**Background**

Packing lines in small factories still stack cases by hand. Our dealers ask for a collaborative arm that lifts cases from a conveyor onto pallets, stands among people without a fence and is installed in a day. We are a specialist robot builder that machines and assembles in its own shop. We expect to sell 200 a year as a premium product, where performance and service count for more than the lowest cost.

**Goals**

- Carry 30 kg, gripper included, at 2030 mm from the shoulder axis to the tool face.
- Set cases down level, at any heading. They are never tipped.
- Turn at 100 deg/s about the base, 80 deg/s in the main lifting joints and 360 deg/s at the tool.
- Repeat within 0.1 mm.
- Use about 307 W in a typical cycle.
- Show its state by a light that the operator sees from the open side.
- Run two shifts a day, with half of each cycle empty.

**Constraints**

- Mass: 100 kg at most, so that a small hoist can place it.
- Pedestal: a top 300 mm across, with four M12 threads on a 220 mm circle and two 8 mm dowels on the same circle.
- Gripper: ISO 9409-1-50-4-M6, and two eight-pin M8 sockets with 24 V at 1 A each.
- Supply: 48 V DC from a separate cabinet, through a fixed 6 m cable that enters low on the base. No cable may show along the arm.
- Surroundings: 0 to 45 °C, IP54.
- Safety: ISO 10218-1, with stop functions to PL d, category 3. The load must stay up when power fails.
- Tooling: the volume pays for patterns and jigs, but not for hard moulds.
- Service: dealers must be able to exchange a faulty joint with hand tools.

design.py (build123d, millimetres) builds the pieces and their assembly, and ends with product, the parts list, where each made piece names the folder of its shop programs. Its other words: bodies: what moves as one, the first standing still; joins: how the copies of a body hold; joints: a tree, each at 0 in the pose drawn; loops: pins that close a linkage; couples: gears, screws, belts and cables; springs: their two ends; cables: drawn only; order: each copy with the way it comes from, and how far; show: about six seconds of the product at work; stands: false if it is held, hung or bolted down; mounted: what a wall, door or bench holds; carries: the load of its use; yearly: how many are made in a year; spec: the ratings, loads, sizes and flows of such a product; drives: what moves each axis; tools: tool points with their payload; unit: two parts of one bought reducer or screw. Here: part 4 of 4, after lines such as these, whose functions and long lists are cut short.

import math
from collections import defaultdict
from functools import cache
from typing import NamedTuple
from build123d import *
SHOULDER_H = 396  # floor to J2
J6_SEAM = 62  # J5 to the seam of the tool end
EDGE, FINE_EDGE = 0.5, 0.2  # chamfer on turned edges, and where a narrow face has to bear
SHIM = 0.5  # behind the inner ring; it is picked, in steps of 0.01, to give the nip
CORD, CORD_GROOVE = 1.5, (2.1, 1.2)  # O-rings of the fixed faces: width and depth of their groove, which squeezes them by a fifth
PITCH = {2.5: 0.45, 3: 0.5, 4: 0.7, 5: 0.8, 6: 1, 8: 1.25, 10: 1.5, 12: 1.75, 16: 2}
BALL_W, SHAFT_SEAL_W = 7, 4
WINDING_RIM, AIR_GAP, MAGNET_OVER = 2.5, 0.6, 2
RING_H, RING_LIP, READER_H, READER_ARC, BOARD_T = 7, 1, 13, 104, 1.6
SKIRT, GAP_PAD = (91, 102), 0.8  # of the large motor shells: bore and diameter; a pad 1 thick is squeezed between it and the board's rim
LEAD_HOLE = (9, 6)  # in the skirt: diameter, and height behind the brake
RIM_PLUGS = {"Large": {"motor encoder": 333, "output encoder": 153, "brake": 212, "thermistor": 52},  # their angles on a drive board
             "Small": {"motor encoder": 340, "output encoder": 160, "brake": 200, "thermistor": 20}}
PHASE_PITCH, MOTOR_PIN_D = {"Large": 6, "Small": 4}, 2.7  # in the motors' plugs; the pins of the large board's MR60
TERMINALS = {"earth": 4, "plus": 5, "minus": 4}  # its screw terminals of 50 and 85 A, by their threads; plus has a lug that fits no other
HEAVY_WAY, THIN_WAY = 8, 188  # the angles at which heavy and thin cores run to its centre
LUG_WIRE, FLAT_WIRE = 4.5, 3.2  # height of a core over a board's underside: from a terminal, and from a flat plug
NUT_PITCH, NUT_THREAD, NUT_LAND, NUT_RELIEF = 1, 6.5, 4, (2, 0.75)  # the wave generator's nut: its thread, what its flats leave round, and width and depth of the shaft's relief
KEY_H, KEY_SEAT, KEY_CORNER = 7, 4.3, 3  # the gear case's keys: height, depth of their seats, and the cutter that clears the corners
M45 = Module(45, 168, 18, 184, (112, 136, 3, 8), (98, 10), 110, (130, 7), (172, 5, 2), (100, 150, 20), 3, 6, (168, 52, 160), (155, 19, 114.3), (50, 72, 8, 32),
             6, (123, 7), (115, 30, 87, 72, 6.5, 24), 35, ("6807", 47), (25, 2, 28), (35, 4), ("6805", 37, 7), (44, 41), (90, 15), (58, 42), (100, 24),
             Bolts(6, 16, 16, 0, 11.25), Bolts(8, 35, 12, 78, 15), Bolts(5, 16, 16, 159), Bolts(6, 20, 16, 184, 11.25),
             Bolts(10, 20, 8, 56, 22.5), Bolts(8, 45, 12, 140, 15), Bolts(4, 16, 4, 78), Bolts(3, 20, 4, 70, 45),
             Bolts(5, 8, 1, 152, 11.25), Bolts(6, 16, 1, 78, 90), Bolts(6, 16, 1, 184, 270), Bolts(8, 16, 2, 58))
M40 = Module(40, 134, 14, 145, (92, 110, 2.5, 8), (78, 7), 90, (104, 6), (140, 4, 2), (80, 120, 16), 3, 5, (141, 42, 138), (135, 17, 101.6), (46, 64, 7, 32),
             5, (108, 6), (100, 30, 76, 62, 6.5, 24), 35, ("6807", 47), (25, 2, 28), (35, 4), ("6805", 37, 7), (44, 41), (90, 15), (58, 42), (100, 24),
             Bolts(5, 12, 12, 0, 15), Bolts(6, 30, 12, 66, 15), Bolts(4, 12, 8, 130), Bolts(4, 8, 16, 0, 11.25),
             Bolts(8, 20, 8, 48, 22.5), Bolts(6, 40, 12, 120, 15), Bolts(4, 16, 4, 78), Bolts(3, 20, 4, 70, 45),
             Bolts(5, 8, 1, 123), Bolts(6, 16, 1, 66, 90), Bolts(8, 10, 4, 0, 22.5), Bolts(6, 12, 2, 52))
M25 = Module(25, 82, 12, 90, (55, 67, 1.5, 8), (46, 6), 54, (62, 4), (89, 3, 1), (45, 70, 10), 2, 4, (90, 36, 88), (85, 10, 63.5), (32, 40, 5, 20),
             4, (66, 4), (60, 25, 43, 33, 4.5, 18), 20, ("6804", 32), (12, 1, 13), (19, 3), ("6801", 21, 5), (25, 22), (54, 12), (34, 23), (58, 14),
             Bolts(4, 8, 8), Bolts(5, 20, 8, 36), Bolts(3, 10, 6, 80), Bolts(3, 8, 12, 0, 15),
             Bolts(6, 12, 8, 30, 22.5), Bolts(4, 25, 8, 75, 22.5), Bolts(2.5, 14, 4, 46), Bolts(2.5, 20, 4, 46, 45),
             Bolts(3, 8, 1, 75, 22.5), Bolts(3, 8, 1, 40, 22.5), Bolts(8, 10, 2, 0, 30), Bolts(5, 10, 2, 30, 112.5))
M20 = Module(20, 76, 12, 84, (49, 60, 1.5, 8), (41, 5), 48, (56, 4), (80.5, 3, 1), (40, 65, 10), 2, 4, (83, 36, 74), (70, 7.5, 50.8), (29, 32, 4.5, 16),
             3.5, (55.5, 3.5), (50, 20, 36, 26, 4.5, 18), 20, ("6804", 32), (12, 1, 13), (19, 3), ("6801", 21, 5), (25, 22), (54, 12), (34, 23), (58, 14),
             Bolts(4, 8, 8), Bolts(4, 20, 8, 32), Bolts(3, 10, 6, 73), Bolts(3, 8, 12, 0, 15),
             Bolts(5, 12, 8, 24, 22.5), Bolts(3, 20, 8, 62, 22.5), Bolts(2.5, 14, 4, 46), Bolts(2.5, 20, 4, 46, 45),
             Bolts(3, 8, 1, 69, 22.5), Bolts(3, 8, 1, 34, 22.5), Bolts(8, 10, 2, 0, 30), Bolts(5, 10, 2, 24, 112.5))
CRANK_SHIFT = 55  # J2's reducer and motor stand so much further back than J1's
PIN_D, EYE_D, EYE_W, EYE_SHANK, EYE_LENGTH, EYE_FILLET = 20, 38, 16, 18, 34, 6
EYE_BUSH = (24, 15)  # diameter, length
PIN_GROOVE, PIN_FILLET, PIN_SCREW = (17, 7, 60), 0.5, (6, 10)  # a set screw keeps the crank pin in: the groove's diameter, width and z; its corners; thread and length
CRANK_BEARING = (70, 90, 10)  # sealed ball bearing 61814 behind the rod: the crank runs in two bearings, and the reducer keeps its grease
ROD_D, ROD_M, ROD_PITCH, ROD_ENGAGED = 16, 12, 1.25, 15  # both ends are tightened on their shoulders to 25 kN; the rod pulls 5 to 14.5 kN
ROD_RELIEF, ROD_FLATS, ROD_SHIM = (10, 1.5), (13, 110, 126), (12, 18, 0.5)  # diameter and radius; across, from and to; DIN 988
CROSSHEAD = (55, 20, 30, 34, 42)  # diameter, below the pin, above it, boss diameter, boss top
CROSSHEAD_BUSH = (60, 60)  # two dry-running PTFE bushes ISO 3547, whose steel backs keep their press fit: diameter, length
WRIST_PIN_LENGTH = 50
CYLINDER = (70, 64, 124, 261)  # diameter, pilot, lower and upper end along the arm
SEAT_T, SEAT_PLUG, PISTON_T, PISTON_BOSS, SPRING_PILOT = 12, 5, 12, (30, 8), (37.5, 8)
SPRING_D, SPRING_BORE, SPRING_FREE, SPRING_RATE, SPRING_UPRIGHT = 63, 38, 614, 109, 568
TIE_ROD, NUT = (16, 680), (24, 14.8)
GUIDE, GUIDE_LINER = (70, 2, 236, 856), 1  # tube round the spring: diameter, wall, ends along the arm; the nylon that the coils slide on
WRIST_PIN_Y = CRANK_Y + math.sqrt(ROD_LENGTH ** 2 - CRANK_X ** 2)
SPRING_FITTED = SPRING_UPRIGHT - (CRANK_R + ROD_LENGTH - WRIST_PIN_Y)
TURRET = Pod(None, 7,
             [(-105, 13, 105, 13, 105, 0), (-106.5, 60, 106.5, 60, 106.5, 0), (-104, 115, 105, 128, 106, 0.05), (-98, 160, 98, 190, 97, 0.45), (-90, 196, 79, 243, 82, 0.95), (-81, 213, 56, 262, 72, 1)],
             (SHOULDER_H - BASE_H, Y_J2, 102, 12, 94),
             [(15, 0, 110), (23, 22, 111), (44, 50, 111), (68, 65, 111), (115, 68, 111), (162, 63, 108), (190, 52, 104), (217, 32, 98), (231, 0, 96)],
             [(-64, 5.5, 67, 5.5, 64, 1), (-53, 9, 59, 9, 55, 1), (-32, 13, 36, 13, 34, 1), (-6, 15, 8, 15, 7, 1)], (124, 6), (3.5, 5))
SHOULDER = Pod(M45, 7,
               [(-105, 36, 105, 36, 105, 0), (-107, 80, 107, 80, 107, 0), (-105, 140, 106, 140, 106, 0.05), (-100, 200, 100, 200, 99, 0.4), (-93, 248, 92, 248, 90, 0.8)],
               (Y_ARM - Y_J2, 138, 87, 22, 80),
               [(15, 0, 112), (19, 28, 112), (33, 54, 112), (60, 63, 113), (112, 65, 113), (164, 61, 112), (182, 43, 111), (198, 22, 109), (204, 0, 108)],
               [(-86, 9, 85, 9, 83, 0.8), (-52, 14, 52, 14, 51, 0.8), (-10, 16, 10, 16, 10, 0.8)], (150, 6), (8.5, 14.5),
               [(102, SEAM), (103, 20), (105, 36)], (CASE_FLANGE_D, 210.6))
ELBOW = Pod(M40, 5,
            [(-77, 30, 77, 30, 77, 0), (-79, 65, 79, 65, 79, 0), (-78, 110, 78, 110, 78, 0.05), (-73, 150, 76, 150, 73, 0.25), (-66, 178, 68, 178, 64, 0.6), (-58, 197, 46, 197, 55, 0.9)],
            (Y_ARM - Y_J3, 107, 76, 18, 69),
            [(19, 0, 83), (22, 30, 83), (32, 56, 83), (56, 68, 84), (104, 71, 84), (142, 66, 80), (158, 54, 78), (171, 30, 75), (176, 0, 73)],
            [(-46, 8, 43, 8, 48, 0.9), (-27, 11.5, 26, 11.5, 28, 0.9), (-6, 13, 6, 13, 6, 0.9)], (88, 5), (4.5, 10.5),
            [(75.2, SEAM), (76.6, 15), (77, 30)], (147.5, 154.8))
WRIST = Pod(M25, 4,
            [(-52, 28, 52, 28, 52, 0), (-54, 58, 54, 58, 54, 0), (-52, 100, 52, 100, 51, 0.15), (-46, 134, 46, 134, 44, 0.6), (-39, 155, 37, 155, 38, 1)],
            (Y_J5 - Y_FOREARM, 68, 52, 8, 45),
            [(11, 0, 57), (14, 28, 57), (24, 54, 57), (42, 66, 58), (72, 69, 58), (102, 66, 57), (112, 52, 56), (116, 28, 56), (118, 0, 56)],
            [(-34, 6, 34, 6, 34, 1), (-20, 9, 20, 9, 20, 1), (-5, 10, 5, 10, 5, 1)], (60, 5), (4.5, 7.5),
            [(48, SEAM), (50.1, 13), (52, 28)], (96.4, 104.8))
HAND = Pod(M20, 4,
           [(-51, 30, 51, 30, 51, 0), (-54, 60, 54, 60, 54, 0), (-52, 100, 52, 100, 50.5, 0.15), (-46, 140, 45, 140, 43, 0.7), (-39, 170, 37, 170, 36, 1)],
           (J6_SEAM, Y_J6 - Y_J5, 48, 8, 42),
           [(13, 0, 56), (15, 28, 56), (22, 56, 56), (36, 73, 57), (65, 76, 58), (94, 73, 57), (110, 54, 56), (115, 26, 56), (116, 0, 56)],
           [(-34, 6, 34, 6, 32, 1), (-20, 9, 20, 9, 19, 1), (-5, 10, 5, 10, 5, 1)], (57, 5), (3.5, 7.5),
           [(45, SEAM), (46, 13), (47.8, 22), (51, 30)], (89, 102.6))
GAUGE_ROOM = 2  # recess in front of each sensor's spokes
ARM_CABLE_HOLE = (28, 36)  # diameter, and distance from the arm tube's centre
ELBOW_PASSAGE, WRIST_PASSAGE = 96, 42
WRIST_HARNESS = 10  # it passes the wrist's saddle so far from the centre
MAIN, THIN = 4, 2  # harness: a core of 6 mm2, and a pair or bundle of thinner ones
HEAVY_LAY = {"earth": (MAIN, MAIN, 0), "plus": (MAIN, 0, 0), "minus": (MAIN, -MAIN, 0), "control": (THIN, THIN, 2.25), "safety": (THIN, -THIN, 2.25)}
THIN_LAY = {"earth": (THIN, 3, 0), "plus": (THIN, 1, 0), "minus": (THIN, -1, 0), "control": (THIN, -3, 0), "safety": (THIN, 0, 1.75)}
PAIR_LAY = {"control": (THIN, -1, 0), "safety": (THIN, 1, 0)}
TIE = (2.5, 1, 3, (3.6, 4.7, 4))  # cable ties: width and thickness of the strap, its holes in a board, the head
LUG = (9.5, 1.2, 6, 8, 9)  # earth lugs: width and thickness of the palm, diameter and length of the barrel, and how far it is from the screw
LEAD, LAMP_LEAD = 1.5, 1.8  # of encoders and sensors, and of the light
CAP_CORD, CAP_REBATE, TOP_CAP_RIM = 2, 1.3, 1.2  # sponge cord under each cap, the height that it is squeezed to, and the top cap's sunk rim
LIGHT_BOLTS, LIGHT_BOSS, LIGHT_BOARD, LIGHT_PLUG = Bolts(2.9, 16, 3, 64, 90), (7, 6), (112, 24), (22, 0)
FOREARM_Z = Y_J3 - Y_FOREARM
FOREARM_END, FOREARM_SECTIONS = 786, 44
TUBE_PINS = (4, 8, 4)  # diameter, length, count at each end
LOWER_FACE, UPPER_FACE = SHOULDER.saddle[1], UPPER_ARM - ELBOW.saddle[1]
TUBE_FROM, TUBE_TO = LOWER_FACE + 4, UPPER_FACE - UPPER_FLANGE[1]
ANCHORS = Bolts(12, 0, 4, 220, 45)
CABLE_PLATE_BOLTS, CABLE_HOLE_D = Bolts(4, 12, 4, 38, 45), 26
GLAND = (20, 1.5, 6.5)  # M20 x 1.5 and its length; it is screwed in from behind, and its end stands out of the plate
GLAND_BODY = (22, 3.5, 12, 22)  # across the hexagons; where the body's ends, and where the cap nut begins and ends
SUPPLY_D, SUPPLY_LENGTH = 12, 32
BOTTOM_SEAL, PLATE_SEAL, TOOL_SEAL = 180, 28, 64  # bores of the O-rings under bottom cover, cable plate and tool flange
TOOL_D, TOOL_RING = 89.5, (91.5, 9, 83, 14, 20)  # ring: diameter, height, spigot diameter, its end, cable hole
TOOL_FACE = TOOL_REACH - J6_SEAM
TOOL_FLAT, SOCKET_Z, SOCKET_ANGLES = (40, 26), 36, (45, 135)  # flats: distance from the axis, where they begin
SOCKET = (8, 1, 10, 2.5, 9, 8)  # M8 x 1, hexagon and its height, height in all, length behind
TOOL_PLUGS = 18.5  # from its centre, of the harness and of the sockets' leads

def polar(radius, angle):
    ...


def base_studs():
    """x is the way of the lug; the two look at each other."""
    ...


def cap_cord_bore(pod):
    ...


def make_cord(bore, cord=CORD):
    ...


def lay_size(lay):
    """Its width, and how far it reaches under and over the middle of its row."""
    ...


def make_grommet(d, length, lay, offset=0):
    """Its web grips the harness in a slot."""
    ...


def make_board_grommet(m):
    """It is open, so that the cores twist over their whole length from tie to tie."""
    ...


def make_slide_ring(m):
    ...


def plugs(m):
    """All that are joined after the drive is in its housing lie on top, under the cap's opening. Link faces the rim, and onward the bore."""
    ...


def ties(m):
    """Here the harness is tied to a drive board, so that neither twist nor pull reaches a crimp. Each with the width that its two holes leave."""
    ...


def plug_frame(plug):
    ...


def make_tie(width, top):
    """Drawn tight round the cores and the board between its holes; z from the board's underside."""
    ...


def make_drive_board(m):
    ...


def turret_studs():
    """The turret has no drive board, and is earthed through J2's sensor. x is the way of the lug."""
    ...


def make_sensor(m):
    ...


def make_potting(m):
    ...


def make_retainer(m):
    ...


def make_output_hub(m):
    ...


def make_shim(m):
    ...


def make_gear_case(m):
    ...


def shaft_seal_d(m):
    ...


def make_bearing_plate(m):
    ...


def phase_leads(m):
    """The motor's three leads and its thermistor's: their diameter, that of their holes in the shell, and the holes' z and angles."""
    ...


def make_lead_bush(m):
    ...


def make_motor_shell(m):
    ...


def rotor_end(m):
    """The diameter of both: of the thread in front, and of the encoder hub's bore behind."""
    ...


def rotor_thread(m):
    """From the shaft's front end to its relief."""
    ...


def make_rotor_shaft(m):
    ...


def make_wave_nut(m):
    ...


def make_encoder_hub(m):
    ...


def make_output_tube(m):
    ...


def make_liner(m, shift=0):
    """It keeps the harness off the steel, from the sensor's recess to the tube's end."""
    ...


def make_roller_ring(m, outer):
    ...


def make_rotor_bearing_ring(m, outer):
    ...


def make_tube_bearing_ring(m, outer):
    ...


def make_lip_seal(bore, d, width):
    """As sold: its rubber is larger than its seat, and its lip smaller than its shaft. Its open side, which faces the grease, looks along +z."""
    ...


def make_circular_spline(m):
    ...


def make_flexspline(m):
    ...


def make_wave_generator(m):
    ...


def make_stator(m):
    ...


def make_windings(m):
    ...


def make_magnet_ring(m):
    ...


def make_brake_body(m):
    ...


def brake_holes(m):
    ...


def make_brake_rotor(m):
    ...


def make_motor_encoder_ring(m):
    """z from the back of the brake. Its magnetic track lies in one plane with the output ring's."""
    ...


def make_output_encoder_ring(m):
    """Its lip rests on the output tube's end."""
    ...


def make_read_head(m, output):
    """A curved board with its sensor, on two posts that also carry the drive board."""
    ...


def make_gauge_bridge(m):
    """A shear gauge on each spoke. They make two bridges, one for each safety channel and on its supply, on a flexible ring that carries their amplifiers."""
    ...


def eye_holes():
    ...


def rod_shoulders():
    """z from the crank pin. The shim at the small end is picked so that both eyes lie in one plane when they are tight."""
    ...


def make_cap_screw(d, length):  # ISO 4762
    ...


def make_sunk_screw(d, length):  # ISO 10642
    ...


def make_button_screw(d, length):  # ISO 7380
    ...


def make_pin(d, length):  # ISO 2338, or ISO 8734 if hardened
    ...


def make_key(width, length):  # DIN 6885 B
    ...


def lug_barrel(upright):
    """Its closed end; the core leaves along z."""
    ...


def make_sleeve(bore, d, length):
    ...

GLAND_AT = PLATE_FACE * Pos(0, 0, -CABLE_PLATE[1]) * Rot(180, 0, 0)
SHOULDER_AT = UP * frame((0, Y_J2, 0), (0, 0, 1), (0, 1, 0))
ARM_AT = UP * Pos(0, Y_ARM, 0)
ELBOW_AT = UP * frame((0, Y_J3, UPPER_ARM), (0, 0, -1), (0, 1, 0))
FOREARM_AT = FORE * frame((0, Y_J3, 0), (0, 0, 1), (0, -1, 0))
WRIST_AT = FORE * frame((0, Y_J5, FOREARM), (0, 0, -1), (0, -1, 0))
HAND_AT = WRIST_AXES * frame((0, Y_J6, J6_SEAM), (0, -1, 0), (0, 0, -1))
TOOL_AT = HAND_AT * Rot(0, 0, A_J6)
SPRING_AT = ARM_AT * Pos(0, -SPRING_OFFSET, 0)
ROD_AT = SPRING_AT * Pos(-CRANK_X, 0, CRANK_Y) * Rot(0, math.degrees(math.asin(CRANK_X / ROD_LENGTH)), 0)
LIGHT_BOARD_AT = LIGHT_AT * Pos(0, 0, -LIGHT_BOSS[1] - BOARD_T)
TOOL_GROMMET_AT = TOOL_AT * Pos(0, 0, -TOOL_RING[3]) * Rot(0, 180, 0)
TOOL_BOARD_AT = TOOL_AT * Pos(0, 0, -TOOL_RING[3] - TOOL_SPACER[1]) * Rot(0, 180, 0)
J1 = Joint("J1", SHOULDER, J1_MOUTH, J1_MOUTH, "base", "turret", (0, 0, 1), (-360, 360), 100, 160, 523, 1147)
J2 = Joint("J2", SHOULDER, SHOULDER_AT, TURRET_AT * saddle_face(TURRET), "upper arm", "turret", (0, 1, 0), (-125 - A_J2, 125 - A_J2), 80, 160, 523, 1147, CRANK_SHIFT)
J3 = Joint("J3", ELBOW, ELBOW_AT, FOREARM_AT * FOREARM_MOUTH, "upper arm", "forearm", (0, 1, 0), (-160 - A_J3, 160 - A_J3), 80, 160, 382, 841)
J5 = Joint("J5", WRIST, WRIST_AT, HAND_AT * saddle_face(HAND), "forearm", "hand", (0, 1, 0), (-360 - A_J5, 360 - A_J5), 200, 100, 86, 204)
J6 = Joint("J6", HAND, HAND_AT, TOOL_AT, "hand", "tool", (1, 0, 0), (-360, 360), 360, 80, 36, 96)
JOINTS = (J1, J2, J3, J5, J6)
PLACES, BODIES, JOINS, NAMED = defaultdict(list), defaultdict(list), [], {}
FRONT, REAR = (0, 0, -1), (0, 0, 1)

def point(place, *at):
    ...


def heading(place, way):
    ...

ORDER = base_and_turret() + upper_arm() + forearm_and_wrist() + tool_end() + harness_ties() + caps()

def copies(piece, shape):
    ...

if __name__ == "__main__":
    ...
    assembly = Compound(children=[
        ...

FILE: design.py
        *copies("Motor stator 45", make_stator(M45)),  # Motor stator 45
        *copies("Motor windings 45", make_windings(M45)),  # Motor windings 45
        *copies("Motor rotor 45", make_magnet_ring(M45)),  # Motor rotor 45
        *copies("Slide ring 45", make_slide_ring(M45)),  # Slide ring 45
        *copies("Output seal 45", make_lip_seal(M45.neck_d, *M45.seal)),  # Output seal 45
        *copies("Bearing shim 45", make_shim(M45)),  # Bearing shim 45
        *copies("Roller bearing 45 inner ring", make_roller_ring(M45, outer=False)),  # Roller bearing 45 inner ring
        *copies("Roller bearing 45 outer ring", make_roller_ring(M45, outer=True)),  # Roller bearing 45 outer ring
        *copies("Torque sensor 40", make_sensor(M40)),  # Torque sensor 40
        *copies("Gauge bridge 40", make_gauge_bridge(M40)),  # Gauge bridge 40
        *copies("Sensor potting 40", make_potting(M40)),  # Sensor potting 40
        *copies("Retainer 40", make_retainer(M40)),  # Retainer 40
        *copies("Output hub 40", make_output_hub(M40)),  # Output hub 40
        *copies("Output tube 40", make_output_tube(M40)),  # Output tube 40
        *copies("Gear case 40", make_gear_case(M40)),  # Gear case 40
        *copies("Flexspline 40", make_flexspline(M40)),  # Flexspline 40
        *copies("Circular spline 40", make_circular_spline(M40)),  # Circular spline 40
        *copies("Wave generator 40", make_wave_generator(M40)),  # Wave generator 40
        *copies("Bearing plate 40", make_bearing_plate(M40)),  # Bearing plate 40
        *copies("Rotor shaft 40", make_rotor_shaft(M40)),  # Rotor shaft 40
        *copies("Motor shell 40", make_motor_shell(M40)),  # Motor shell 40
        *copies("Motor stator 40", make_stator(M40)),  # Motor stator 40
        *copies("Motor windings 40", make_windings(M40)),  # Motor windings 40
        *copies("Motor rotor 40", make_magnet_ring(M40)),  # Motor rotor 40
        *copies("Slide ring 40", make_slide_ring(M40)),  # Slide ring 40
        *copies("Output seal 40", make_lip_seal(M40.neck_d, *M40.seal)),  # Output seal 40
        *copies("Bearing shim 40", make_shim(M40)),  # Bearing shim 40
        *copies("Roller bearing 40 inner ring", make_roller_ring(M40, outer=False)),  # Roller bearing 40 inner ring
        *copies("Roller bearing 40 outer ring", make_roller_ring(M40, outer=True)),  # Roller bearing 40 outer ring
        *copies("Torque sensor 25", make_sensor(M25)),  # Torque sensor 25
        *copies("Gauge bridge 25", make_gauge_bridge(M25)),  # Gauge bridge 25
        *copies("Sensor potting 25", make_potting(M25)),  # Sensor potting 25
        *copies("Retainer 25", make_retainer(M25)),  # Retainer 25
        *copies("Output hub 25", make_output_hub(M25)),  # Output hub 25
        *copies("Output tube 25", make_output_tube(M25)),  # Output tube 25
        *copies("Gear case 25", make_gear_case(M25)),  # Gear case 25
        *copies("Flexspline 25", make_flexspline(M25)),  # Flexspline 25
        *copies("Circular spline 25", make_circular_spline(M25)),  # Circular spline 25
        *copies("Wave generator 25", make_wave_generator(M25)),  # Wave generator 25
        *copies("Bearing plate 25", make_bearing_plate(M25)),  # Bearing plate 25
        *copies("Rotor shaft 25", make_rotor_shaft(M25)),  # Rotor shaft 25
        *copies("Motor shell 25", make_motor_shell(M25)),  # Motor shell 25
        *copies("Motor stator 25", make_stator(M25)),  # Motor stator 25
        *copies("Motor windings 25", make_windings(M25)),  # Motor windings 25
        *copies("Motor rotor 25", make_magnet_ring(M25)),  # Motor rotor 25
        *copies("Slide ring 25", make_slide_ring(M25)),  # Slide ring 25
        *copies("Output seal 25", make_lip_seal(M25.neck_d, *M25.seal)),  # Output seal 25
        *copies("Bearing shim 25", make_shim(M25)),  # Bearing shim 25
        *copies("Roller bearing 25 inner ring", make_roller_ring(M25, outer=False)),  # Roller bearing 25 inner ring
        *copies("Roller bearing 25 outer ring", make_roller_ring(M25, outer=True)),  # Roller bearing 25 outer ring
        *copies("Torque sensor 20", make_sensor(M20)),  # Torque sensor 20
        *copies("Gauge bridge 20", make_gauge_bridge(M20)),  # Gauge bridge 20
        *copies("Sensor potting 20", make_potting(M20)),  # Sensor potting 20
        *copies("Retainer 20", make_retainer(M20)),  # Retainer 20
        *copies("Output hub 20", make_output_hub(M20)),  # Output hub 20
        *copies("Output tube 20", make_output_tube(M20)),  # Output tube 20
        *copies("Gear case 20", make_gear_case(M20)),  # Gear case 20
        *copies("Flexspline 20", make_flexspline(M20)),  # Flexspline 20
        *copies("Circular spline 20", make_circular_spline(M20)),  # Circular spline 20
        *copies("Wave generator 20", make_wave_generator(M20)),  # Wave generator 20
        *copies("Bearing plate 20", make_bearing_plate(M20)),  # Bearing plate 20
        *copies("Rotor shaft 20", make_rotor_shaft(M20)),  # Rotor shaft 20
        *copies("Motor shell 20", make_motor_shell(M20)),  # Motor shell 20
        *copies("Motor stator 20", make_stator(M20)),  # Motor stator 20
        *copies("Motor windings 20", make_windings(M20)),  # Motor windings 20
        *copies("Motor rotor 20", make_magnet_ring(M20)),  # Motor rotor 20
        *copies("Slide ring 20", make_slide_ring(M20)),  # Slide ring 20
        *copies("Output seal 20", make_lip_seal(M20.neck_d, *M20.seal)),  # Output seal 20
        *copies("Bearing shim 20", make_shim(M20)),  # Bearing shim 20
        *copies("Roller bearing 20 inner ring", make_roller_ring(M20, outer=False)),  # Roller bearing 20 inner ring
        *copies("Roller bearing 20 outer ring", make_roller_ring(M20, outer=True)),  # Roller bearing 20 outer ring
        *copies("Large bearing inner ring", make_rotor_bearing_ring(M45, outer=False)),  # Large bearing inner ring
        *copies("Large bearing outer ring", make_rotor_bearing_ring(M45, outer=True)),  # Large bearing outer ring
        *copies("Large shaft seal", make_lip_seal(M45.journal, shaft_seal_d(M45), SHAFT_SEAL_W)),  # Large shaft seal
        *copies("Large wave generator nut", make_wave_nut(M45)),  # Large wave generator nut
        *copies("Large tube seal", make_lip_seal(M45.tube[0], *M45.tube_seal)),  # Large tube seal
        *copies("Large encoder hub", make_encoder_hub(M45)),  # Large encoder hub
        *copies("Large tube bearing inner ring", make_tube_bearing_ring(M45, outer=False)),  # Large tube bearing inner ring
        *copies("Large tube bearing outer ring", make_tube_bearing_ring(M45, outer=True)),  # Large tube bearing outer ring
        *copies("Large lead bush", make_lead_bush(M45)),  # Large lead bush
        *copies("Large brake", make_brake_body(M45)),  # Large brake
        *copies("Large brake disc", make_brake_rotor(M45)),  # Large brake disc
        *copies("Medium brake", make_brake_body(M40)),  # Medium brake
        *copies("Medium brake disc", make_brake_rotor(M40)),  # Medium brake disc
        *copies("Large motor encoder ring", make_motor_encoder_ring(M45)),  # Large motor encoder ring
        *copies("Large output encoder ring", make_output_encoder_ring(M45)),  # Large output encoder ring
        *copies("Large motor encoder head", make_read_head(M45, output=False)),  # Large motor encoder head
        *copies("Large output encoder head", make_read_head(M45, output=True)),  # Large output encoder head
        *copies("Gap pad", make_sleeve(SKIRT[0], M45.board[0], GAP_PAD + 0.2)),  # Gap pad
        *copies("Large drive board", make_drive_board(M45)),  # Large drive board
        *copies("Small bearing inner ring", make_rotor_bearing_ring(M25, outer=False)),  # Small bearing inner ring
        *copies("Small bearing outer ring", make_rotor_bearing_ring(M25, outer=True)),  # Small bearing outer ring
        *copies("Small shaft seal", make_lip_seal(M25.journal, shaft_seal_d(M25), SHAFT_SEAL_W)),  # Small shaft seal
        *copies("Small wave generator nut", make_wave_nut(M25)),  # Small wave generator nut
        *copies("Small tube seal", make_lip_seal(M25.tube[0], *M25.tube_seal)),  # Small tube seal
        *copies("Small encoder hub", make_encoder_hub(M25)),  # Small encoder hub
        *copies("Small tube bearing inner ring", make_tube_bearing_ring(M25, outer=False)),  # Small tube bearing inner ring
        *copies("Small tube bearing outer ring", make_tube_bearing_ring(M25, outer=True)),  # Small tube bearing outer ring
        *copies("Small lead bush", make_lead_bush(M25)),  # Small lead bush
        *copies("Small brake", make_brake_body(M25)),  # Small brake
        *copies("Small brake disc", make_brake_rotor(M25)),  # Small brake disc
        *copies("Small motor encoder ring", make_motor_encoder_ring(M25)),  # Small motor encoder ring
        *copies("Small output encoder ring", make_output_encoder_ring(M25)),  # Small output encoder ring
        *copies("Small motor encoder head", make_read_head(M25, output=False)),  # Small motor encoder head
        *copies("Small output encoder head", make_read_head(M25, output=True)),  # Small output encoder head
        *copies("Small drive board", make_drive_board(M25)),  # Small drive board
        *copies("Large board grommet", make_board_grommet(M45)),  # Large board grommet
        *copies("Small board grommet", make_board_grommet(M25)),  # Small board grommet
        *copies("Arm grommet", make_grommet(ARM_CABLE_HOLE[0], 8, HEAVY_LAY)),  # Arm grommet
        *copies("Wrist grommet", make_grommet(WRIST_PASSAGE, 6, THIN_LAY, WRIST_HARNESS)),  # Wrist grommet
        *copies("Tool grommet", make_grommet(TOOL_RING[4], 6, PAIR_LAY)),  # Tool grommet
        *copies("Wide cable tie", make_tie(lay_size(HEAVY_LAY)[0], LUG_WIRE + MAIN / 2)),  # Wide cable tie
        *copies("Cable tie", make_tie(lay_size(THIN_LAY)[0], FLAT_WIRE + lay_size(THIN_LAY)[2])),  # Cable tie
        *copies("Flat cable tie", make_tie(lay_size(THIN_LAY)[0], FLAT_WIRE + THIN / 2)),  # Flat cable tie
        *copies("Bottom seal", make_cord(BOTTOM_SEAL)),  # Bottom seal
        *copies("Cable plate seal", make_cord(PLATE_SEAL)),  # Cable plate seal
        *copies("Tool seal", make_cord(TOOL_SEAL)),  # Tool seal
        *copies("Base slide ring", make_slide_ring(M45)),  # Base slide ring
        *copies("J1 cable liner", make_liner(M45)),  # J1 cable liner
        *copies("J2 cable liner", make_liner(M45, CRANK_SHIFT)),  # J2 cable liner
        *copies("J3 cable liner", make_liner(M40)),  # J3 cable liner
        *copies("J5 cable liner", make_liner(M25)),  # J5 cable liner
        *copies("J6 cable liner", make_liner(M20)),  # J6 cable liner
        *copies("Button screw M4x12", make_button_screw(4, 12)),  # Button screw M4x12
        *copies("Cap screw M2.5x14", make_cap_screw(2.5, 14)),  # Cap screw M2.5x14
        *copies("Cap screw M2.5x20", make_cap_screw(2.5, 20)),  # Cap screw M2.5x20
        *copies("Cap screw M3x20", make_cap_screw(3, 20)),  # Cap screw M3x20
        *copies("Cap screw M4x16", make_cap_screw(4, 16)),  # Cap screw M4x16
        *copies("Cap screw M4x20", make_cap_screw(4, 20)),  # Cap screw M4x20
        *copies("Cap screw M4x25", make_cap_screw(4, 25)),  # Cap screw M4x25
        *copies("Cap screw M4x40", make_cap_screw(4, 40)),  # Cap screw M4x40
        *copies("Cap screw M5x8", make_cap_screw(5, 8)),  # Cap screw M5x8
        *copies("Cap screw M5x10", make_cap_screw(5, 10)),  # Cap screw M5x10
        *copies("Cap screw M5x12", make_cap_screw(5, 12)),  # Cap screw M5x12
        *copies("Cap screw M5x16", make_cap_screw(5, 16)),  # Cap screw M5x16
        *copies("Cap screw M5x20", make_cap_screw(5, 20)),  # Cap screw M5x20
        *copies("Cap screw M5x45", make_cap_screw(5, 45)),  # Cap screw M5x45
        *copies("Cap screw M6x12", make_cap_screw(6, 12)),  # Cap screw M6x12
        *copies("Cap screw M6x20", make_cap_screw(6, 20)),  # Cap screw M6x20
        *copies("Cap screw M6x22", make_cap_screw(6, 22)),  # Cap screw M6x22
        *copies("Cap screw M6x30", make_cap_screw(6, 30)),  # Cap screw M6x30
        *copies("Cap screw M6x40", make_cap_screw(6, 40)),  # Cap screw M6x40
        *copies("Cap screw M8x20", make_cap_screw(8, 20)),  # Cap screw M8x20
        *copies("Cap screw M8x35", make_cap_screw(8, 35)),  # Cap screw M8x35
        *copies("Cap screw M8x45", make_cap_screw(8, 45)),  # Cap screw M8x45
        *copies("Cap screw M10x20", make_cap_screw(10, 20)),  # Cap screw M10x20
        *copies("Case key", make_key(*M40.case_pins[:2])),  # Case key
        *copies("Dowel 3x8", make_pin(3, 8)),  # Dowel 3x8
        *copies("Dowel 5x8", make_pin(5, 8)),  # Dowel 5x8
        *copies("Dowel 5x12", make_pin(5, 12)),  # Dowel 5x12
        *copies("Dowel 6x16", make_pin(6, 16)),  # Dowel 6x16
        *copies("Hardened dowel 5x10", make_pin(5, 10)),  # Hardened dowel 5x10
        *copies("Hardened dowel 6x12", make_pin(6, 12)),  # Hardened dowel 6x12
        *copies("Hardened dowel 8x16", make_pin(8, 16)),  # Hardened dowel 8x16
        *copies("Sunk screw M3x8", make_sunk_screw(3, 8)),  # Sunk screw M3x8
        *copies("Sunk screw M3x10", make_sunk_screw(3, 10)),  # Sunk screw M3x10
        *copies("Sunk screw M4x8", make_sunk_screw(4, 8)),  # Sunk screw M4x8
        *copies("Sunk screw M4x12", make_sunk_screw(4, 12)),  # Sunk screw M4x12
        *copies("Sunk screw M5x12", make_sunk_screw(5, 12)),  # Sunk screw M5x12
        *copies("Sunk screw M5x16", make_sunk_screw(5, 16)),  # Sunk screw M5x16
        *copies("Sunk screw M6x16", make_sunk_screw(6, 16)),  # Sunk screw M6x16
    ])

# ================================================================ cables
PLUG_H = 7  # a cable leaves an upright plug so far from the board
BEND = 3.1  # in diameters
ACROSS, AHEAD = (1, 0, 0), (0, 1, 0)
COLOURS = {"earth": "green", "plus": "red", "minus": "black", "control": "brown", "safety": "grey"}


def cable(d, colour, route):
    """A route lists body, frame, point and direction."""
    return {"d": d, "finish": f"{colour} rubber", "through": [[body, point(place, *at), heading(place, way)] for body, place, at, way in route]}


def back(route):
    return [(body, place, at, [-v for v in way]) for body, place, at, way in route[::-1]]


def beside(route, lay, core):
    """The way of one core along the harness's route. The row lies along the x of each frame, whichever way round twists it less."""
    (_, across, up), way_round, out = lay[core], 1, []
    for (_, before, _, _), (body, place, at, way) in zip([route[0], *route], route):
        way_round *= math.copysign(1, round(Vector(heading(before, ACROSS)).dot(Vector(heading(place, ACROSS))), 3))
        offset = Vector(ACROSS) * across + Vector(ACROSS).cross(Vector(way).normalized()) * up
        out.append((body, place, tuple(Vector(at) + offset * way_round), way))
    return out


def board_frame(j):
    return j.rear * Pos(0, 0, j.module.z_board)


def from_plug(j, name, d, offset=0, turn=True):
    """Out of a plug on a drive board, and round a bend toward the motor."""
    plug = plugs(j.module)[name]
    at = board_frame(j) * plug_frame(plug)
    return [(j.housing, at, (offset, plug.reach, 0), AHEAD), (j.housing, at, (offset, plug.reach + BEND * d, -BEND * d), FRONT)][:1 + turn]


def through_tie(j, name, d):
    """Through a tie, and round a bend into the bore or over the rim."""
    m, (tie, _) = j.module, ties(j.module)[name]
    at, edge = board_frame(j) * plug_frame(tie), 2 if name == "link" else math.hypot(*tie.at) - m.board[1] / 2
    return [(j.housing, at, (0, -tie.reach, 0), AHEAD), (j.housing, at, (0, edge, 0), AHEAD), (j.housing, at, (0, edge + BEND * d, -BEND * d), FRONT)]


def over_rim(j):
    """The same for the large boards' link, whose lugs need no tie: nothing twists them."""
    at = board_frame(j) * Pos(0, j.module.board[0] / 2 - MAIN, LUG_WIRE)
    return [(j.housing, at, (0, 0, 0), AHEAD), (j.housing, at, (0, BEND * MAIN, -BEND * MAIN), FRONT)]


def from_terminal(j, name, route):
    """Its lug is turned toward the route."""
    plug, at = plugs(j.module)[name], board_frame(j) * plug_frame(plugs(j.module)[name])
    way = (at.inverse() * route[0][1] * Pos(*route[0][2])).position.normalized()
    return [(j.housing, at, tuple(way * plug.reach), tuple(way)), *route]


def lead_up(j, side, core, lay, route):
    """One core, from its plug or terminal on a drive board to the harness and along its route. side: link or onward."""
    m, name, route = j.module, f"{side} {core}", beside(route, lay, core)
    if name not in plugs(m) or lay is not HEAVY_LAY and core != "safety":
        return from_plug(j, side, THIN, lay[core][1], False) + route
    if core in TERMINALS:
        return from_terminal(j, name, route)
    x, y = plugs(m)[name].at
    over = {("Large", "link"): [((x / 2 - 5, 33, 9), (1, 1, 0))], ("Large", "onward"): [((*polar(27, THIN_WAY), 6), (*polar(-1, THIN_WAY), 0))],
            ("Small", "link"): [((x / 2, 16.6, 6), (-1, 0, 0))], ("Small", "onward"): [((x, -10.7, 5), (0, -1, 0)), ((x / 2, -17.5, 6), ACROSS)]}  # it passes over its neighbours
    return from_plug(j, name, THIN, 0, False) + [(j.housing, board_frame(j), at, way) for at, way in over[m.grade, side]] + route


def seam(j):
    return [(j.output, j.turning, (0, 0, 0), FRONT)]


def heavy_onward(j, core, further):
    """The heavy cores have a tie of their own; the thin ones join them in the bore."""
    route = through_tie(j, "heavy", MAIN) + further
    if core in TERMINALS:
        return lead_up(j, "onward", core, HEAVY_LAY, route)
    return lead_up(j, "onward", core, PAIR_LAY, through_tie(j, "onward", THIN)[:2]) + beside(route, HEAVY_LAY, core)[2:]


def at_lug(body, stud, upright):
    return [(body, stud * lug_barrel(upright), (0, 0, LUG[3]), REAR)]


def base_run():
    """From the gland to J1. Earth goes first to a screw of the base, and on from a second one."""
    runs, (stud_in, stud_on), world = [], base_studs(), Location()
    for k, core in enumerate(("earth", "minus", "safety", "control", "plus")):
        gland = [("base", GLAND_AT, (*polar(SUPPLY_D / 2 - 2.5, -72 * k), SUPPLY_LENGTH - GLAND[2]), REAR)]
        board = back(lead_up(J1, "link", core, HEAVY_LAY, over_rim(J1)[:1]))
        if core == "earth":
            runs += [(core, gland + back(at_lug("base", stud_in, False))), (core, at_lug("base", stud_on, False) + [("base", world, (15, -61, 60), REAR)] + board[1:])]
        else:
            runs.append((core, gland + [("base", world, (HEAVY_LAY[core][1], -63 + HEAVY_LAY[core][2], 59), REAR)] + board))
    return runs


def turret_run():
    """From J1 to J2, with a loop for slack. Earth is broken at two screws of J2's sensor."""
    world, (stud_in, stud_on) = Location(), (J2.turning * p for p in turret_studs())
    loop = [("turret", world, (0, -45, SHOULDER_H - 20), REAR), ("turret", world, (0, 0, SHOULDER_H + 25), AHEAD)]
    runs = [(core, heavy_onward(J1, core, seam(J1) + loop) + back(heavy_onward(J2, core, seam(J2)))) for core in HEAVY_LAY if core != "earth"]
    bow = [("turret", J2.turning, (0, -16, -16), (0, -1, 0))]
    return [*runs, ("earth", heavy_onward(J1, "earth", seam(J1) + loop) + back(at_lug("turret", stud_in, True))),
            ("earth", heavy_onward(J2, "earth", seam(J2)) + bow + back(at_lug("turret", stud_on, True)))]


def arm_run():
    """From J2 to J3, beside the spring."""
    arm, hole = "upper arm", SHOULDER.saddle[0] + ARM_CABLE_HOLE[1]
    low = [(arm, SHOULDER_AT, (0, 70, 205), FRONT), (arm, SHOULDER_AT, (0, 88, 172), (0, 1, -1)), (arm, SHOULDER_AT, (0, 116, hole), AHEAD), (arm, SHOULDER_AT, (0, LOWER_FACE + 10, hole), AHEAD)]
    high = [(arm, ELBOW_AT, (0, 82, 132), AHEAD), (arm, ARM_AT, (0, ARM_CABLE_HOLE[1], TUBE_TO), FRONT)]
    return [(core, lead_up(J2, "link", core, HEAVY_LAY, over_rim(J2) + low) + back(lead_up(J3, "link", core, HEAVY_LAY, over_rim(J3) + high))) for core in HEAVY_LAY]


def wrist_runs():
    """From J3 to J5, with a loop in the forearm for slack, and from J5 to J6."""
    fore = [("forearm", FOREARM_AT, (0, -20, 70), REAR), ("forearm", FOREARM_AT, (0, 90, FOREARM_Z + 15), AHEAD)]
    wrist = [("forearm", WRIST_AT, (0, 39, 98), (0, 0.1, -1)), ("forearm", WRIST_AT, (0, WRIST.saddle[1] - 2, WRIST.saddle[0] + WRIST_HARNESS), AHEAD),
             ("forearm", FOREARM_AT, (0, FOREARM_END - 60, FOREARM_Z), (0, -1, 0))]
    hand = [("hand", HAND_AT, (0, 38, 88), (0, 0.1, -1)), ("hand", HAND_AT, (0, 58, J6_SEAM), AHEAD), *back(seam(J5))]
    return [(core, lead_up(one, "onward", core, THIN_LAY, through_tie(one, "onward", THIN) + out) + back(lead_up(other, "link", core, THIN_LAY, through_tie(other, "link", THIN) + home)))
            for one, out, other, home in ((J3, seam(J3) + fore, J5, wrist), (J5, [], J6, hand)) for core in THIN_LAY]


def tool_run():
    """The tool end takes no motor power. Its cores come through its grommet and its board, and bow over to their plug."""
    bow = BOARD_T + PLUG_H
    route = [("tool", TOOL_GROMMET_AT, (0, 0, -TOOL_RING[1]), REAR), ("tool", TOOL_BOARD_AT, (0, 0, bow), REAR), ("tool", TOOL_BOARD_AT, (0, -TOOL_PLUGS / 2, bow + TOOL_PLUGS / 2), (0, -1, 0)),
             ("tool", TOOL_BOARD_AT, (0, -TOOL_PLUGS, bow), FRONT)]
    return [(core, lead_up(J6, "onward", core, PAIR_LAY, through_tie(J6, "onward", THIN) + route)) for core in PAIR_LAY]


def into_tube(j, name, d, offset=0):
    """From a plug that faces the centre, down the liner's wall to the sensor's recess."""
    m, plug = j.module, plugs(j.module)[name]
    wall, side = m.tube[0] / 2 - 1.25 * m.tube[1] - d, Rot(0, 0, plug.facing + 90)
    turn = min(wall, math.hypot(*plug.at) - plug.reach - BEND * d)
    return [*from_plug(j, name, d, offset, False), (j.housing, j.rear * side, (-offset, turn, m.z_board + plug.height - BEND * d), FRONT),
            (j.output, j.turning, (-offset, wall, BEND * d - LEAD / 2), FRONT)]

def sensor_lead(j):
    """It lies in a loose half turn before the sensor, which gives it the length to wind round the harness."""
    route, r, z = into_tube(j, "sensor", LEAD), j.module.recess[0] / 2, -GAUGE_ROOM / 2
    start = route[-1][2][1] + BEND * LEAD
    loop = [((0, start, z), (0, 1, 0)), ((-0.5 * r, 0.6 * r, z), (-1, -1, 0)), ((-0.8 * r, 0, z), (0, -1, 0)), ((0, -r - 1, z), (1, -0.2, 0))]
    return cable(LEAD, "white", route + [(j.output, j.turning, at, way) for at, way in loop])


def out_of_motor(j, angle, d):
    """From the end windings through the shell, and round a bend toward the board."""
    m, z = j.module, phase_leads(j.module)[2]
    r = m.shell[0] / 2
    return [(j.housing, j.rear, (*polar(radius, angle), z), (*polar(1, angle), 0)) for radius in (m.motor[0] / 2 - WINDING_RIM, r)] + [
        (j.housing, j.rear, (*polar(r + BEND * d, angle), z + BEND * d), REAR)]


def drive_leads(j):
    """Motor, thermistor, brake, both encoders and the torque sensor to the drive board."""
    m, (d, _, _, (*phases, thermistor)) = j.module, phase_leads(j.module)
    low, socket, pitch = m.z_rings + LEAD_HOLE[1], m.board_bolts.circle / 2 + (m.board_bolts.d + 2.5) / 2, PHASE_PITCH[m.grade]
    leads = [cable(d, "orange", out_of_motor(j, angle, d) + back(from_plug(j, "motor", d, side * pitch))) for side, angle in zip((1, 0, -1), phases)]
    leads.append(cable(LEAD, "white", out_of_motor(j, thermistor, LEAD) + back(from_plug(j, "thermistor", LEAD))))
    for name, colour in (("motor encoder", "white"), ("output encoder", "white"), ("brake", "blue")):
        at = j.rear * Rot(0, 0, RIM_PLUGS[m.grade][name])
        start = [(j.housing, at, (m.brake[0] / 2 - BEND * LEAD - 2, 0, m.z_rings), REAR)] if name == "brake" else [(j.housing, at, (socket, 0, low), (1, 0, 0))]
        leads.append(cable(LEAD, colour, [*start, (j.housing, at, (m.board[0] / 2 + EDGE, 0, low), (1, 0, 0)), *back(from_plug(j, name, LEAD))]))
    return [*leads, sensor_lead(j)]


def cables():
    world, up = Location(), (0, 0, 1)
    out = [cable(HEAVY_LAY[core][0], COLOURS[core], route) for core, route in base_run() + turret_run() + arm_run()]
    out += [cable(THIN, COLOURS[core], route) for core, route in wrist_runs() + tool_run()]
    for colour, s in (("red", 1), ("white", -1)):  # 12 V, and the three returns as one
        out.append(cable(LAMP_LEAD, colour, into_tube(J1, "light", LAMP_LEAD, s) + [("turret", world, (40, 2 * s, SHOULDER_H), up), ("turret", LIGHT_BOARD_AT * Pos(*LIGHT_PLUG), (0, s, -PLUG_H), up)]))
    for a in SOCKET_ANGLES:
        out.append(cable(2.5, "grey", [("tool", TOOL_AT, (*polar(TOOL_FLAT[0] - SOCKET[5], a), -SOCKET_Z), (*polar(-1, a), 0)), ("tool", TOOL_AT, (*polar(TOOL_PLUGS, a), 10 - SOCKET_Z), up)]))
    return out + [lead for j in JOINTS for lead in drive_leads(j)]


# ================================================================ product
BLUE, BAR, STEEL = "#3f6690 paint", "aluminium 6061-T6", "alloy steel 42CrMo4"  # the steel is bought quenched and tempered
CASTING = "aluminium A356"  # heat treated to T6 at the foundry
MOTORS = {45: (5.2, 2800, 745, 300, 430), 40: (4.5, 2400, 590, 210, 340), 25: (1.15, 3400, 245, 45, 115), 20: (0.6, 5400, 140, 24, 70)}  # N m, rpm; grams of stator, end windings and rotor
REDUCERS = {45: (523, 1150, 460, 690), 40: (382, 850, 340, 510), 25: (87, 210, 84, 126), 20: (44, 105, 48, 70)}  # N m; grams of circular spline, flexspline and wave generator
ROLLER_GRAMS = {45: 1450, 40: 700, 25: 170, 20: 160}
BRAKES = {"Large": (7, 480, 70), "Medium": (4, 480, 70), "Small": (1, 125, 18)}  # N m; grams of body and disc
SCREW_STANDARD = {"Cap": "ISO4762", "Sunk": "ISO10642", "Button": "ISO7380"}


def made(piece, material, finish, **more):
    return {piece: {"folder": piece.lower().replace(" ", "_"), "material": material, "finish": finish, **more}}


def bought(name, material, finish, parts, **more):
    """parts: the grams of each piece of the unit."""
    return {piece: {"bought": name, "material": material, "finish": finish, "grams": grams, **more} for piece, grams in parts.items()}


def thread(d, start, end, male=False, pitch=0):
    return {"male": male, "d": d, "pitch": pitch or PITCH[d], "from": list(start), "to": list(end)}


def threads_of(drillings):
    return [thread(h.d, point(p), point(p, 0, 0, -h.thread), pitch=h.pitch) for h in drillings if h.thread for p in h.places]


def drive_pieces(j):
    m, s, g = j.module, j.module.size, j.grade
    torque, speed, *motor = MOTORS[s]
    rated, *gears = REDUCERS[s]
    holds, *brake = BRAKES[j.brake]
    motor_name = f"frameless torque motor {m.motor[0]} x {m.motor[1]}, bore {m.motor[3]}, {torque} N m, wound for {speed} rpm at 48 V, with thermistor"
    brake_name = f"spring-applied holding brake {m.brake[0]} x {m.brake[1]}, hollow, {holds} N m, 48 V to lift and 24 V to hold"
    bearing_name = f"BEARING {m.ball_bearing[0]}" if g == "Small" else "ball bearing 6807-2RS, 35 x 47 x 7"
    pieces = {**made(f"Torque sensor {s}", STEEL, "steel"), **made(f"Retainer {s}", "aluminium 7075-T6", "aluminium"), **made(f"Output hub {s}", STEEL, "steel"), **made(f"Output tube {s}", STEEL, "steel"),
              **made(f"Gear case {s}", BAR, "aluminium"), **made(f"Bearing plate {s}", BAR, "aluminium"), **made(f"Motor shell {s}", BAR, "aluminium"),
              **made(f"Rotor shaft {s}", STEEL, "steel", threads=[thread(rotor_end(m), *((0, 0, z) for z in rotor_thread(m)), True, NUT_PITCH)]), **made(f"{g} encoder hub", STEEL, "steel"),
              **made(f"{g} wave generator nut", STEEL, "steel", threads=[thread(rotor_end(m), (0, 0, 0), (0, 0, -NUT_THREAD), pitch=NUT_PITCH)]),
              **made(f"Slide ring {s}", "felt", "black felt"), **made(f"{g} drive board", "FR4", "green"),
              **bought(f"strain wave reducer, high-torque hollow cup component set {s}, {j.ratio} to 1, {rated} N m", "steel", "steel",
                       dict(zip((f"Circular spline {s}", f"Flexspline {s}", f"Wave generator {s}"), gears))),
              **bought(motor_name, "laminated silicon steel", "steel", {f"Motor stator {s}": motor[0]}), **bought(motor_name, "copper, potted", "copper", {f"Motor windings {s}": motor[1]}),
              **bought(motor_name, "steel ring with neodymium magnets", "nickel", {f"Motor rotor {s}": motor[2]}),
              **bought("crossed roller bearing {} x {} x {}".format(*m.bearing), "bearing steel", "steel", {f"Roller bearing {s} {side} ring": ROLLER_GRAMS[s] / 2 for side in ("inner", "outer")}),
              **bought("radial shaft seal {} x {} x {}".format(m.neck_d, *m.seal), "rubber NBR", "black rubber", {f"Output seal {s}": round(s * s / 80)}),
              **bought(f"two shear gauge bridges 350 ohm with amplifiers, on a flexible ring {m.windows[0]}", "polyimide", "#c8862a plastic", {f"Gauge bridge {s}": 2}),
              **bought("soft silicone potting compound", "silicone", "grey rubber", {f"Sensor potting {s}": round(s * s / 160, 1)}),
              **bought(f"split cable grommet for a {m.board[1]} hole", "rubber EPDM", "black rubber", {f"{g} board grommet": round(m.board[1] / 50, 1)}),
              **bought(f"precision shim {m.bearing[0]} x {m.neck_d} x {SHIM}", "spring steel", "steel", {f"Bearing shim {s}": round(s * s / 320, 1)}),
              **bought("silicone sleeve {} x {}".format(*phase_leads(m)), "silicone", "grey rubber", {f"{g} lead bush": 0.05 if g == "Large" else 0.02}),
              **bought(f"radial shaft seal {m.journal} x {shaft_seal_d(m)} x {SHAFT_SEAL_W}", "rubber NBR", "black rubber", {f"{g} shaft seal": 2}),
              **bought(f"nylon liner sleeve {m.tube[0] - 2 * m.tube[1]} x {m.tube[1] / 4}", "PA6", "white plastic", {f"{j.name} cable liner": 7 if g == "Large" else 1}),
              **bought("radial shaft seal {} x {} x {}".format(m.tube[0], *m.tube_seal), "rubber FKM", "black rubber", {f"{g} tube seal": 2 if g == "Large" else 0.6}),
              **bought(f"BEARING {m.tube_bearing[0]}", "bearing steel", "steel", {f"{g} tube bearing {side} ring": 11 if g == "Large" else 3 for side in ("inner", "outer")}),
              **bought("hardened dowel pin {} m6 x {}, steel, ISO 8734".format(*m.cup_pins), "bearing steel", "steel", {"Hardened dowel {}x{}".format(*m.cup_pins): round(m.cup_pins.d ** 2 * m.cup_pins.length / 162, 1)}),
              **bought(bearing_name, "bearing steel", "steel", {f"{g} bearing {side} ring": 15 if g == "Large" else 9 for side in ("inner", "outer")}),
              **bought(brake_name, "steel", "blackened steel", {f"{j.brake} brake": brake[0]}, threads=threads_of(brake_holes(m))), **bought(brake_name, "steel with friction lining", "steel", {f"{j.brake} brake disc": brake[1]})}
    for side, d in zip(("motor", "output"), m.rings):
        name = f"off-axis absolute magnetic encoder {d}, 20 bit, 3.3 V, air gap 0.1 to 0.5" + ", with non-volatile turn counter" * (side == "output")
        pieces |= bought(name, "stainless steel with magnetic track", "dark grey plastic", {f"{g} {side} encoder ring": round(d * d / 90)})
        pieces |= bought(name, "glass-epoxy board on steel posts", "green", {f"{g} {side} encoder head": 9 if g == "Large" else 5})
    return pieces


def other_pieces():
    studs = [thread(ROD_M, (0, 0, z + way * ROD_ENGAGED), (0, 0, z + way * 2 * ROD_RELIEF[1]), True, ROD_PITCH) for z, way in zip(rod_shoulders(), (-1, 1))]
    supply = f"robot cable {SUPPLY_D}, 3 x 6 mm2 and 8 control cores, 6 m, with a keyed and screw-locked M40 hybrid plug of 70 A at the cabinet's end"
    pieces = {**made("Base", CASTING, "#d9dadb paint"), **made("Bottom cover", "aluminium 5052-H32", "aluminium"), **made("Cable plate", BAR, "aluminium"), **made("Forearm end", BAR, "aluminium"),
              **made("Arm tube", BAR, BLUE), **made("Lower flange", BAR, "aluminium"), **made("Upper flange", BAR, "aluminium"), **made("Tool ring", BAR, "aluminium"), **made("Tool flange", BAR, "aluminium"),
              **made("Light ring", "resin", "#19e6dc plastic"), **made("Top cap", "PA12", "#32498a paint"), **made("Light board", "FR4", "white"), **made("Tool board", "FR4", "green"),
              **made("Crank case", BAR, "aluminium"), **made("Crankshaft", STEEL, "steel"), **made("Crank pin", "bearing steel 100Cr6", "steel"), **made("Seal carrier", BAR, "aluminium"),
              **made("Rod eye", STEEL, "steel", threads=threads_of(eye_holes())), **made("Crosshead", "aluminium 7075-T6", "aluminium"),
              **made("Connecting rod", STEEL, "steel", threads=studs), **bought("shim ring DIN 988, {} x {} x {}".format(*ROD_SHIM), "spring steel", "steel", {"Rod shim": 0.6}),
              **bought("dry-running wrapped bush ISO 3547, {} x {} x {}, steel lined with PTFE".format(CROSSHEAD[0], *CROSSHEAD_BUSH), "steel with PTFE", "tin", {"Crosshead bush": 208}),
              **bought(f"nylon liner tube {GUIDE[0] - 2 * GUIDE[1]} x {GUIDE_LINER}", "PA6", "white plastic", {"Guide liner": 135}),
              **bought(f"soft heat-conducting gap pad, 5 W/m K, ring {SKIRT[0]} x {M45.board[0]} x 1", "silicone", "grey rubber", {"Gap pad": 4}),
              **made("Spring cylinder", BAR, "aluminium"), **made("Spring seat", BAR, "aluminium"), **made("Spring piston", BAR, "aluminium"), **made("Spring guide", BAR, "aluminium"),
              **bought(f"die spring ISO 10243 extra heavy 63 x 305, two in series: {SPRING_RATE} N/mm, free length {SPRING_FREE}", "chromium-silicon spring steel", "yellow paint", {"Spring": 6600}),
              **made("Base slide ring", "felt", "white felt", folder="slide_ring_45"),
              **bought("maintenance-free fibre-wound bush {} x {} x {}, lined with PTFE fibre, 140 MPa".format(PIN_D, *EYE_BUSH), "glass-epoxy with PTFE", "black plastic", {"Eye bush": 4}),
              **bought("square-ended parallel key DIN 6885 B {} x {}, cut to {}".format(M40.case_pins.d, KEY_H, M40.case_pins.length), "steel C45", "steel", {"Case key": 4.3}),
              **bought(f"hardened and ground dowel pin ISO 8734, {PIN_D} x {WRIST_PIN_LENGTH}", "bearing steel", "steel", {"Wrist pin": 122}),
              **bought(f"split cable grommet for a {ARM_CABLE_HOLE[0]} hole", "rubber EPDM", "black rubber", {"Arm grommet": 2}),
              **bought(f"split cable grommet for a {WRIST_PASSAGE} hole", "rubber EPDM", "black rubber", {"Wrist grommet": 4}),
              **bought(f"split cable grommet for a {TOOL_RING[4]} hole", "rubber EPDM", "black rubber", {"Tool grommet": 1.2}),
              **bought(f"nylon cable tie {TIE[0]} x 100", "PA6", "white plastic", {"Wide cable tie": 0.2, "Cable tie": 0.15, "Flat cable tie": 0.15}),
              **bought("ball bearing 61814-2RS, {} x {} x {}, 13 kN static".format(*CRANK_BEARING), "bearing steel", "steel", {f"Crank bearing {side} ring": 68 for side in ("inner", "outer")}),
              **bought(f"slim brass cable gland M{GLAND[0]} x {GLAND[1]}, {GLAND_BODY[0]} across flats, for 8 to 13, IP68", "nickel-plated brass", "nickel", {"Cable gland": 32},
                       threads=[thread(GLAND[0], (0, 0, 0), (0, 0, -GLAND[2]), True, GLAND[1])]),
              **bought(supply, "rubber CR", "black rubber", {"Supply cable": 9}),
              **bought("ring lug 6 mm2, M5", "tinned copper", "tin", {"Earth lug": 2}), **bought("ring lug 6 mm2, M5, bent up 90 degrees", "tinned copper", "tin", {"Upright earth lug": 2}),
              **bought("circular panel socket M8, 8 poles, 30 V 1.5 A, IP67", "nickel-plated brass", "nickel", {"Tool socket": 5}, threads=[thread(SOCKET[0], (0, 0, 0), (0, 0, -SOCKET[5]), True, SOCKET[1])]),
              **bought("spacer 2.7 x 5 x 4", "aluminium", "aluminium", {"Tool board spacer": 0.2}),
              "Tube pin": {"bought": "ISO2338 {}x{}".format(*TUBE_PINS)}, "Tie rod": {"bought": "ROD M{}x{}".format(*TIE_ROD)},
              "Crank pin screw": {"bought": "ISO4026 M{}x{}".format(*PIN_SCREW)}, "Spring nut": {"bought": f"ISO4032 M{TIE_ROD[0]}"}, "Light board screw": {"bought": "TAPPING {}x{}".format(*LIGHT_BOLTS)}}
    for piece in ("Turret", "Shoulder housing", "Elbow housing", "Forearm", "Wrist housing", "Hand housing"):
        pieces |= made(piece, CASTING, BLUE)
    for piece in ("Lower collar", "Upper collar", "Wrist collar", *(f"{pod} {cover}" for pod in ("Shoulder", "Elbow", "Wrist", "Hand") for cover in ("band", "band filler", "cap"))):
        pieces |= made(piece, "PA12", BLUE)
    for piece, pod in (("Light ring", TURRET), ("Shoulder cap", SHOULDER), ("Elbow cap", ELBOW), ("Wrist cap", WRIST), ("Hand cap", HAND)):
        pieces |= bought(f"ring of closed-cell EPDM sponge cord {cap_cord_bore(pod)} x {CAP_CORD}", "foam", "black rubber", {f"{piece} seal": round(cap_cord_bore(pod) / 200, 1)})
    for piece, bore in (("Bottom seal", BOTTOM_SEAL), ("Cable plate seal", PLATE_SEAL), ("Tool seal", TOOL_SEAL)):
        pieces[piece] = {"bought": f"ORING {bore}x{CORD}"}
    for piece in PLACES:
        if piece.split()[0] in SCREW_STANDARD:
            pieces[piece] = {"bought": f"{SCREW_STANDARD[piece.split()[0]]} {piece.split()[2]}"}
        elif piece.startswith("Dowel"):
            pieces[piece] = {"bought": f"ISO2338 {piece.split()[1]}"}
    pieces["Button screw M{}x{}".format(*CABLE_PLATE_BOLTS)]["finish"] = "stainless steel"
    return pieces


def joints():
    out = []
    for j, on, moves in zip(JOINTS, ("base", "turret", "upper arm", "forearm", "hand"), ("turret", "upper arm", "forearm", "hand", "tool")):
        out += [{"name": j.name, "type": "hinge", "on": on, "moves": moves, "at": point(j.fixed), "axis": j.axis, "range": j.limits},
                {"name": j.rotor, "type": "hinge", "on": j.housing, "moves": j.rotor, "at": point(j.fixed), "axis": j.axis}]
    return out + [{"name": "crank pin", "type": "hinge", "on": "turret", "moves": "rod", "at": point(ROD_AT), "axis": J2.axis},
                  {"name": "crosshead", "type": "slide", "on": "upper arm", "moves": "slider", "at": point(SPRING_AT, 0, 0, WRIST_PIN_Y), "axis": heading(SPRING_AT, REAR), "range": [-76, 9]}]


product = {
    "name": "Five-axis palletizing collaborative arm, 30 kg payload, 2030 mm reach",
    "yearly": 200,
    "pieces": {name: piece for pieces in (other_pieces(), *map(drive_pieces, JOINTS)) for name, piece in pieces.items()},
    "bodies": dict(BODIES),
    "joins": JOINS,
    "joints": joints(),
    "loops": [{"between": ["rod", "slider"], "at": point(SPRING_AT, 0, 0, WRIST_PIN_Y), "axis": J2.axis}],
    "couples": [{"follows": j.rotor, "drive": j.name, "ratio": j.ratio if j is J2 else -j.ratio, "between": NAMED[j.name, "wave"] + NAMED[j.name, "flexspline"], "unit": True} for j in JOINTS],
    "springs": [{"copy": "Spring-1", "from": ["upper arm", point(SPRING_AT, 0, 0, CYLINDER[3] + SEAT_T)], "to": ["slider", point(SPRING_AT, 0, 0, CYLINDER[3] + SEAT_T + SPRING_FITTED)]}],
    "drives": [{"joint": j.name, "by": NAMED[j.name, "stator"] + NAMED[j.name, "rotor"], "rated": j.rated, "peak": j.peak, "speed": j.speed, "brake": True} for j in JOINTS],
    "tools": [{"on": "Tool flange-1", "at": point(TOOL_AT, 0, 0, -TOOL_FACE), "payload_kg": 30}],
    "carries": [{"on": ["Tool flange-1"], "newtons": 300}],
    # Supply, from the controller's cabinet by a fixed cable through the gland. The harness runs base, J1, J2, J3, J5, J6, tool board, and carries:
    # - Motors: 48 V, 35 A, and 60 A for 2 s (red and black), in 6 mm2 with ring lugs on screw terminals as far as J3. The cabinet has the breaker
    #   and, on the arm's side of two contactors, the braking resistor. J3's board has a 12 A fuse ahead of the wrist's cores, which are two of
    #   0.5 mm2 a rail, each in a 6.5 A pole of its own; the controller holds J5 and J6 together to 10 A.
    # - Earth (green), as thick as the motors' cores all the way: to a screw of the base, to one of the turret's sensor, and through a plane and
    #   the plated screw holes of each board to its housing. 0 V is earthed in the cabinet alone, so no working current crosses a bearing.
    # - AUX: 48 V, fused at 2 A, for logic, encoders, sensors, light and tool. It stays on in a stop, so the gripper holds and the turns are counted.
    # - BRK: 48 V, fused at 2 A, to lift the brakes, then 24 V to hold them; no motor can feed it. These two, of 0.5 mm2, are the brown pair.
    # - In a plug of their own (grey): STO1 and STO2, 48 V and fused at 0.5 A, on its outer poles, and between them two RS-485 buses.
    # Each drive has two safety channels, each with its own 3.3 V, processor, encoder, torque bridge, bus to the cabinet, brake switch and STO.
    # The controller reads the motor's encoder and runs the bridge; the monitor reads the output's encoder, and the two compare speed and torque.
    # STO1 is the only source of the low gates' 12 V and STO2 of the high gates'. Each processor can shut off its own, and reads the other's back.
    # The stop button's two channels each open a contactor in the motors' rail, a contact in BRK, and their own STO: the bridges go dead and the
    # springs close the brakes, whatever the firmware does and however fast the arm moves.
    # On each drive board: a three-phase bridge with a shunt amplifier in each leg (orange leads; 22 A and 50 A peak on the large board, 7 A and
    # 17 A on the small), a clamp on the rail, two monitored switches in series for the brake (blue), and the inputs for both encoders, both
    # torque bridges and the thermistors of motor (white) and bridge. J1's board switches 12 V to the light board. The tool board makes 24 V
    # from AUX; each socket has a 1.5 A fuse that resets, two inputs, two protected outputs, and an RS-485 port that is apart from the drives' bus (grey).
    # Every cable inside is a loose bundle of fine-stranded FEP cores without sheath or screen, which is why it can twist a whole turn each way in a
    # joint's bore, between the ties and grommets that hold it. The crimps go into their plugs after threading. Each bundle is drawn as one
    # cable, and the lugs on the boards' terminals are left out
    "cables": cables(),
    "order": ORDER,
    "show": [{"light": True, "move": {"J2": 20, "J3": -10, "J5": 80, "J6": -180}, "seconds": 1.4}, {"move": {"J2": -15, "J3": -15, "J5": 120}, "seconds": 1},
             {"move": {"J1": -100, "J6": 180}, "seconds": 1.6}, {"move": {"J2": 25, "J3": -55, "J5": 120}, "seconds": 1},
             {"move": {"J1": 0, "J2": 0, "J3": 0, "J5": 0, "J6": 0}, "seconds": 1.6}],
    "stands": False,
    "mounted": ["Base-1"],
    "spec": {"grams": 83000, "volts": 48, "watts": 307, "ip": 54, "mates": [["Tool flange-1", "PCD 50"], ["Base-1", f"PCD {ANCHORS.circle}"]]},
}
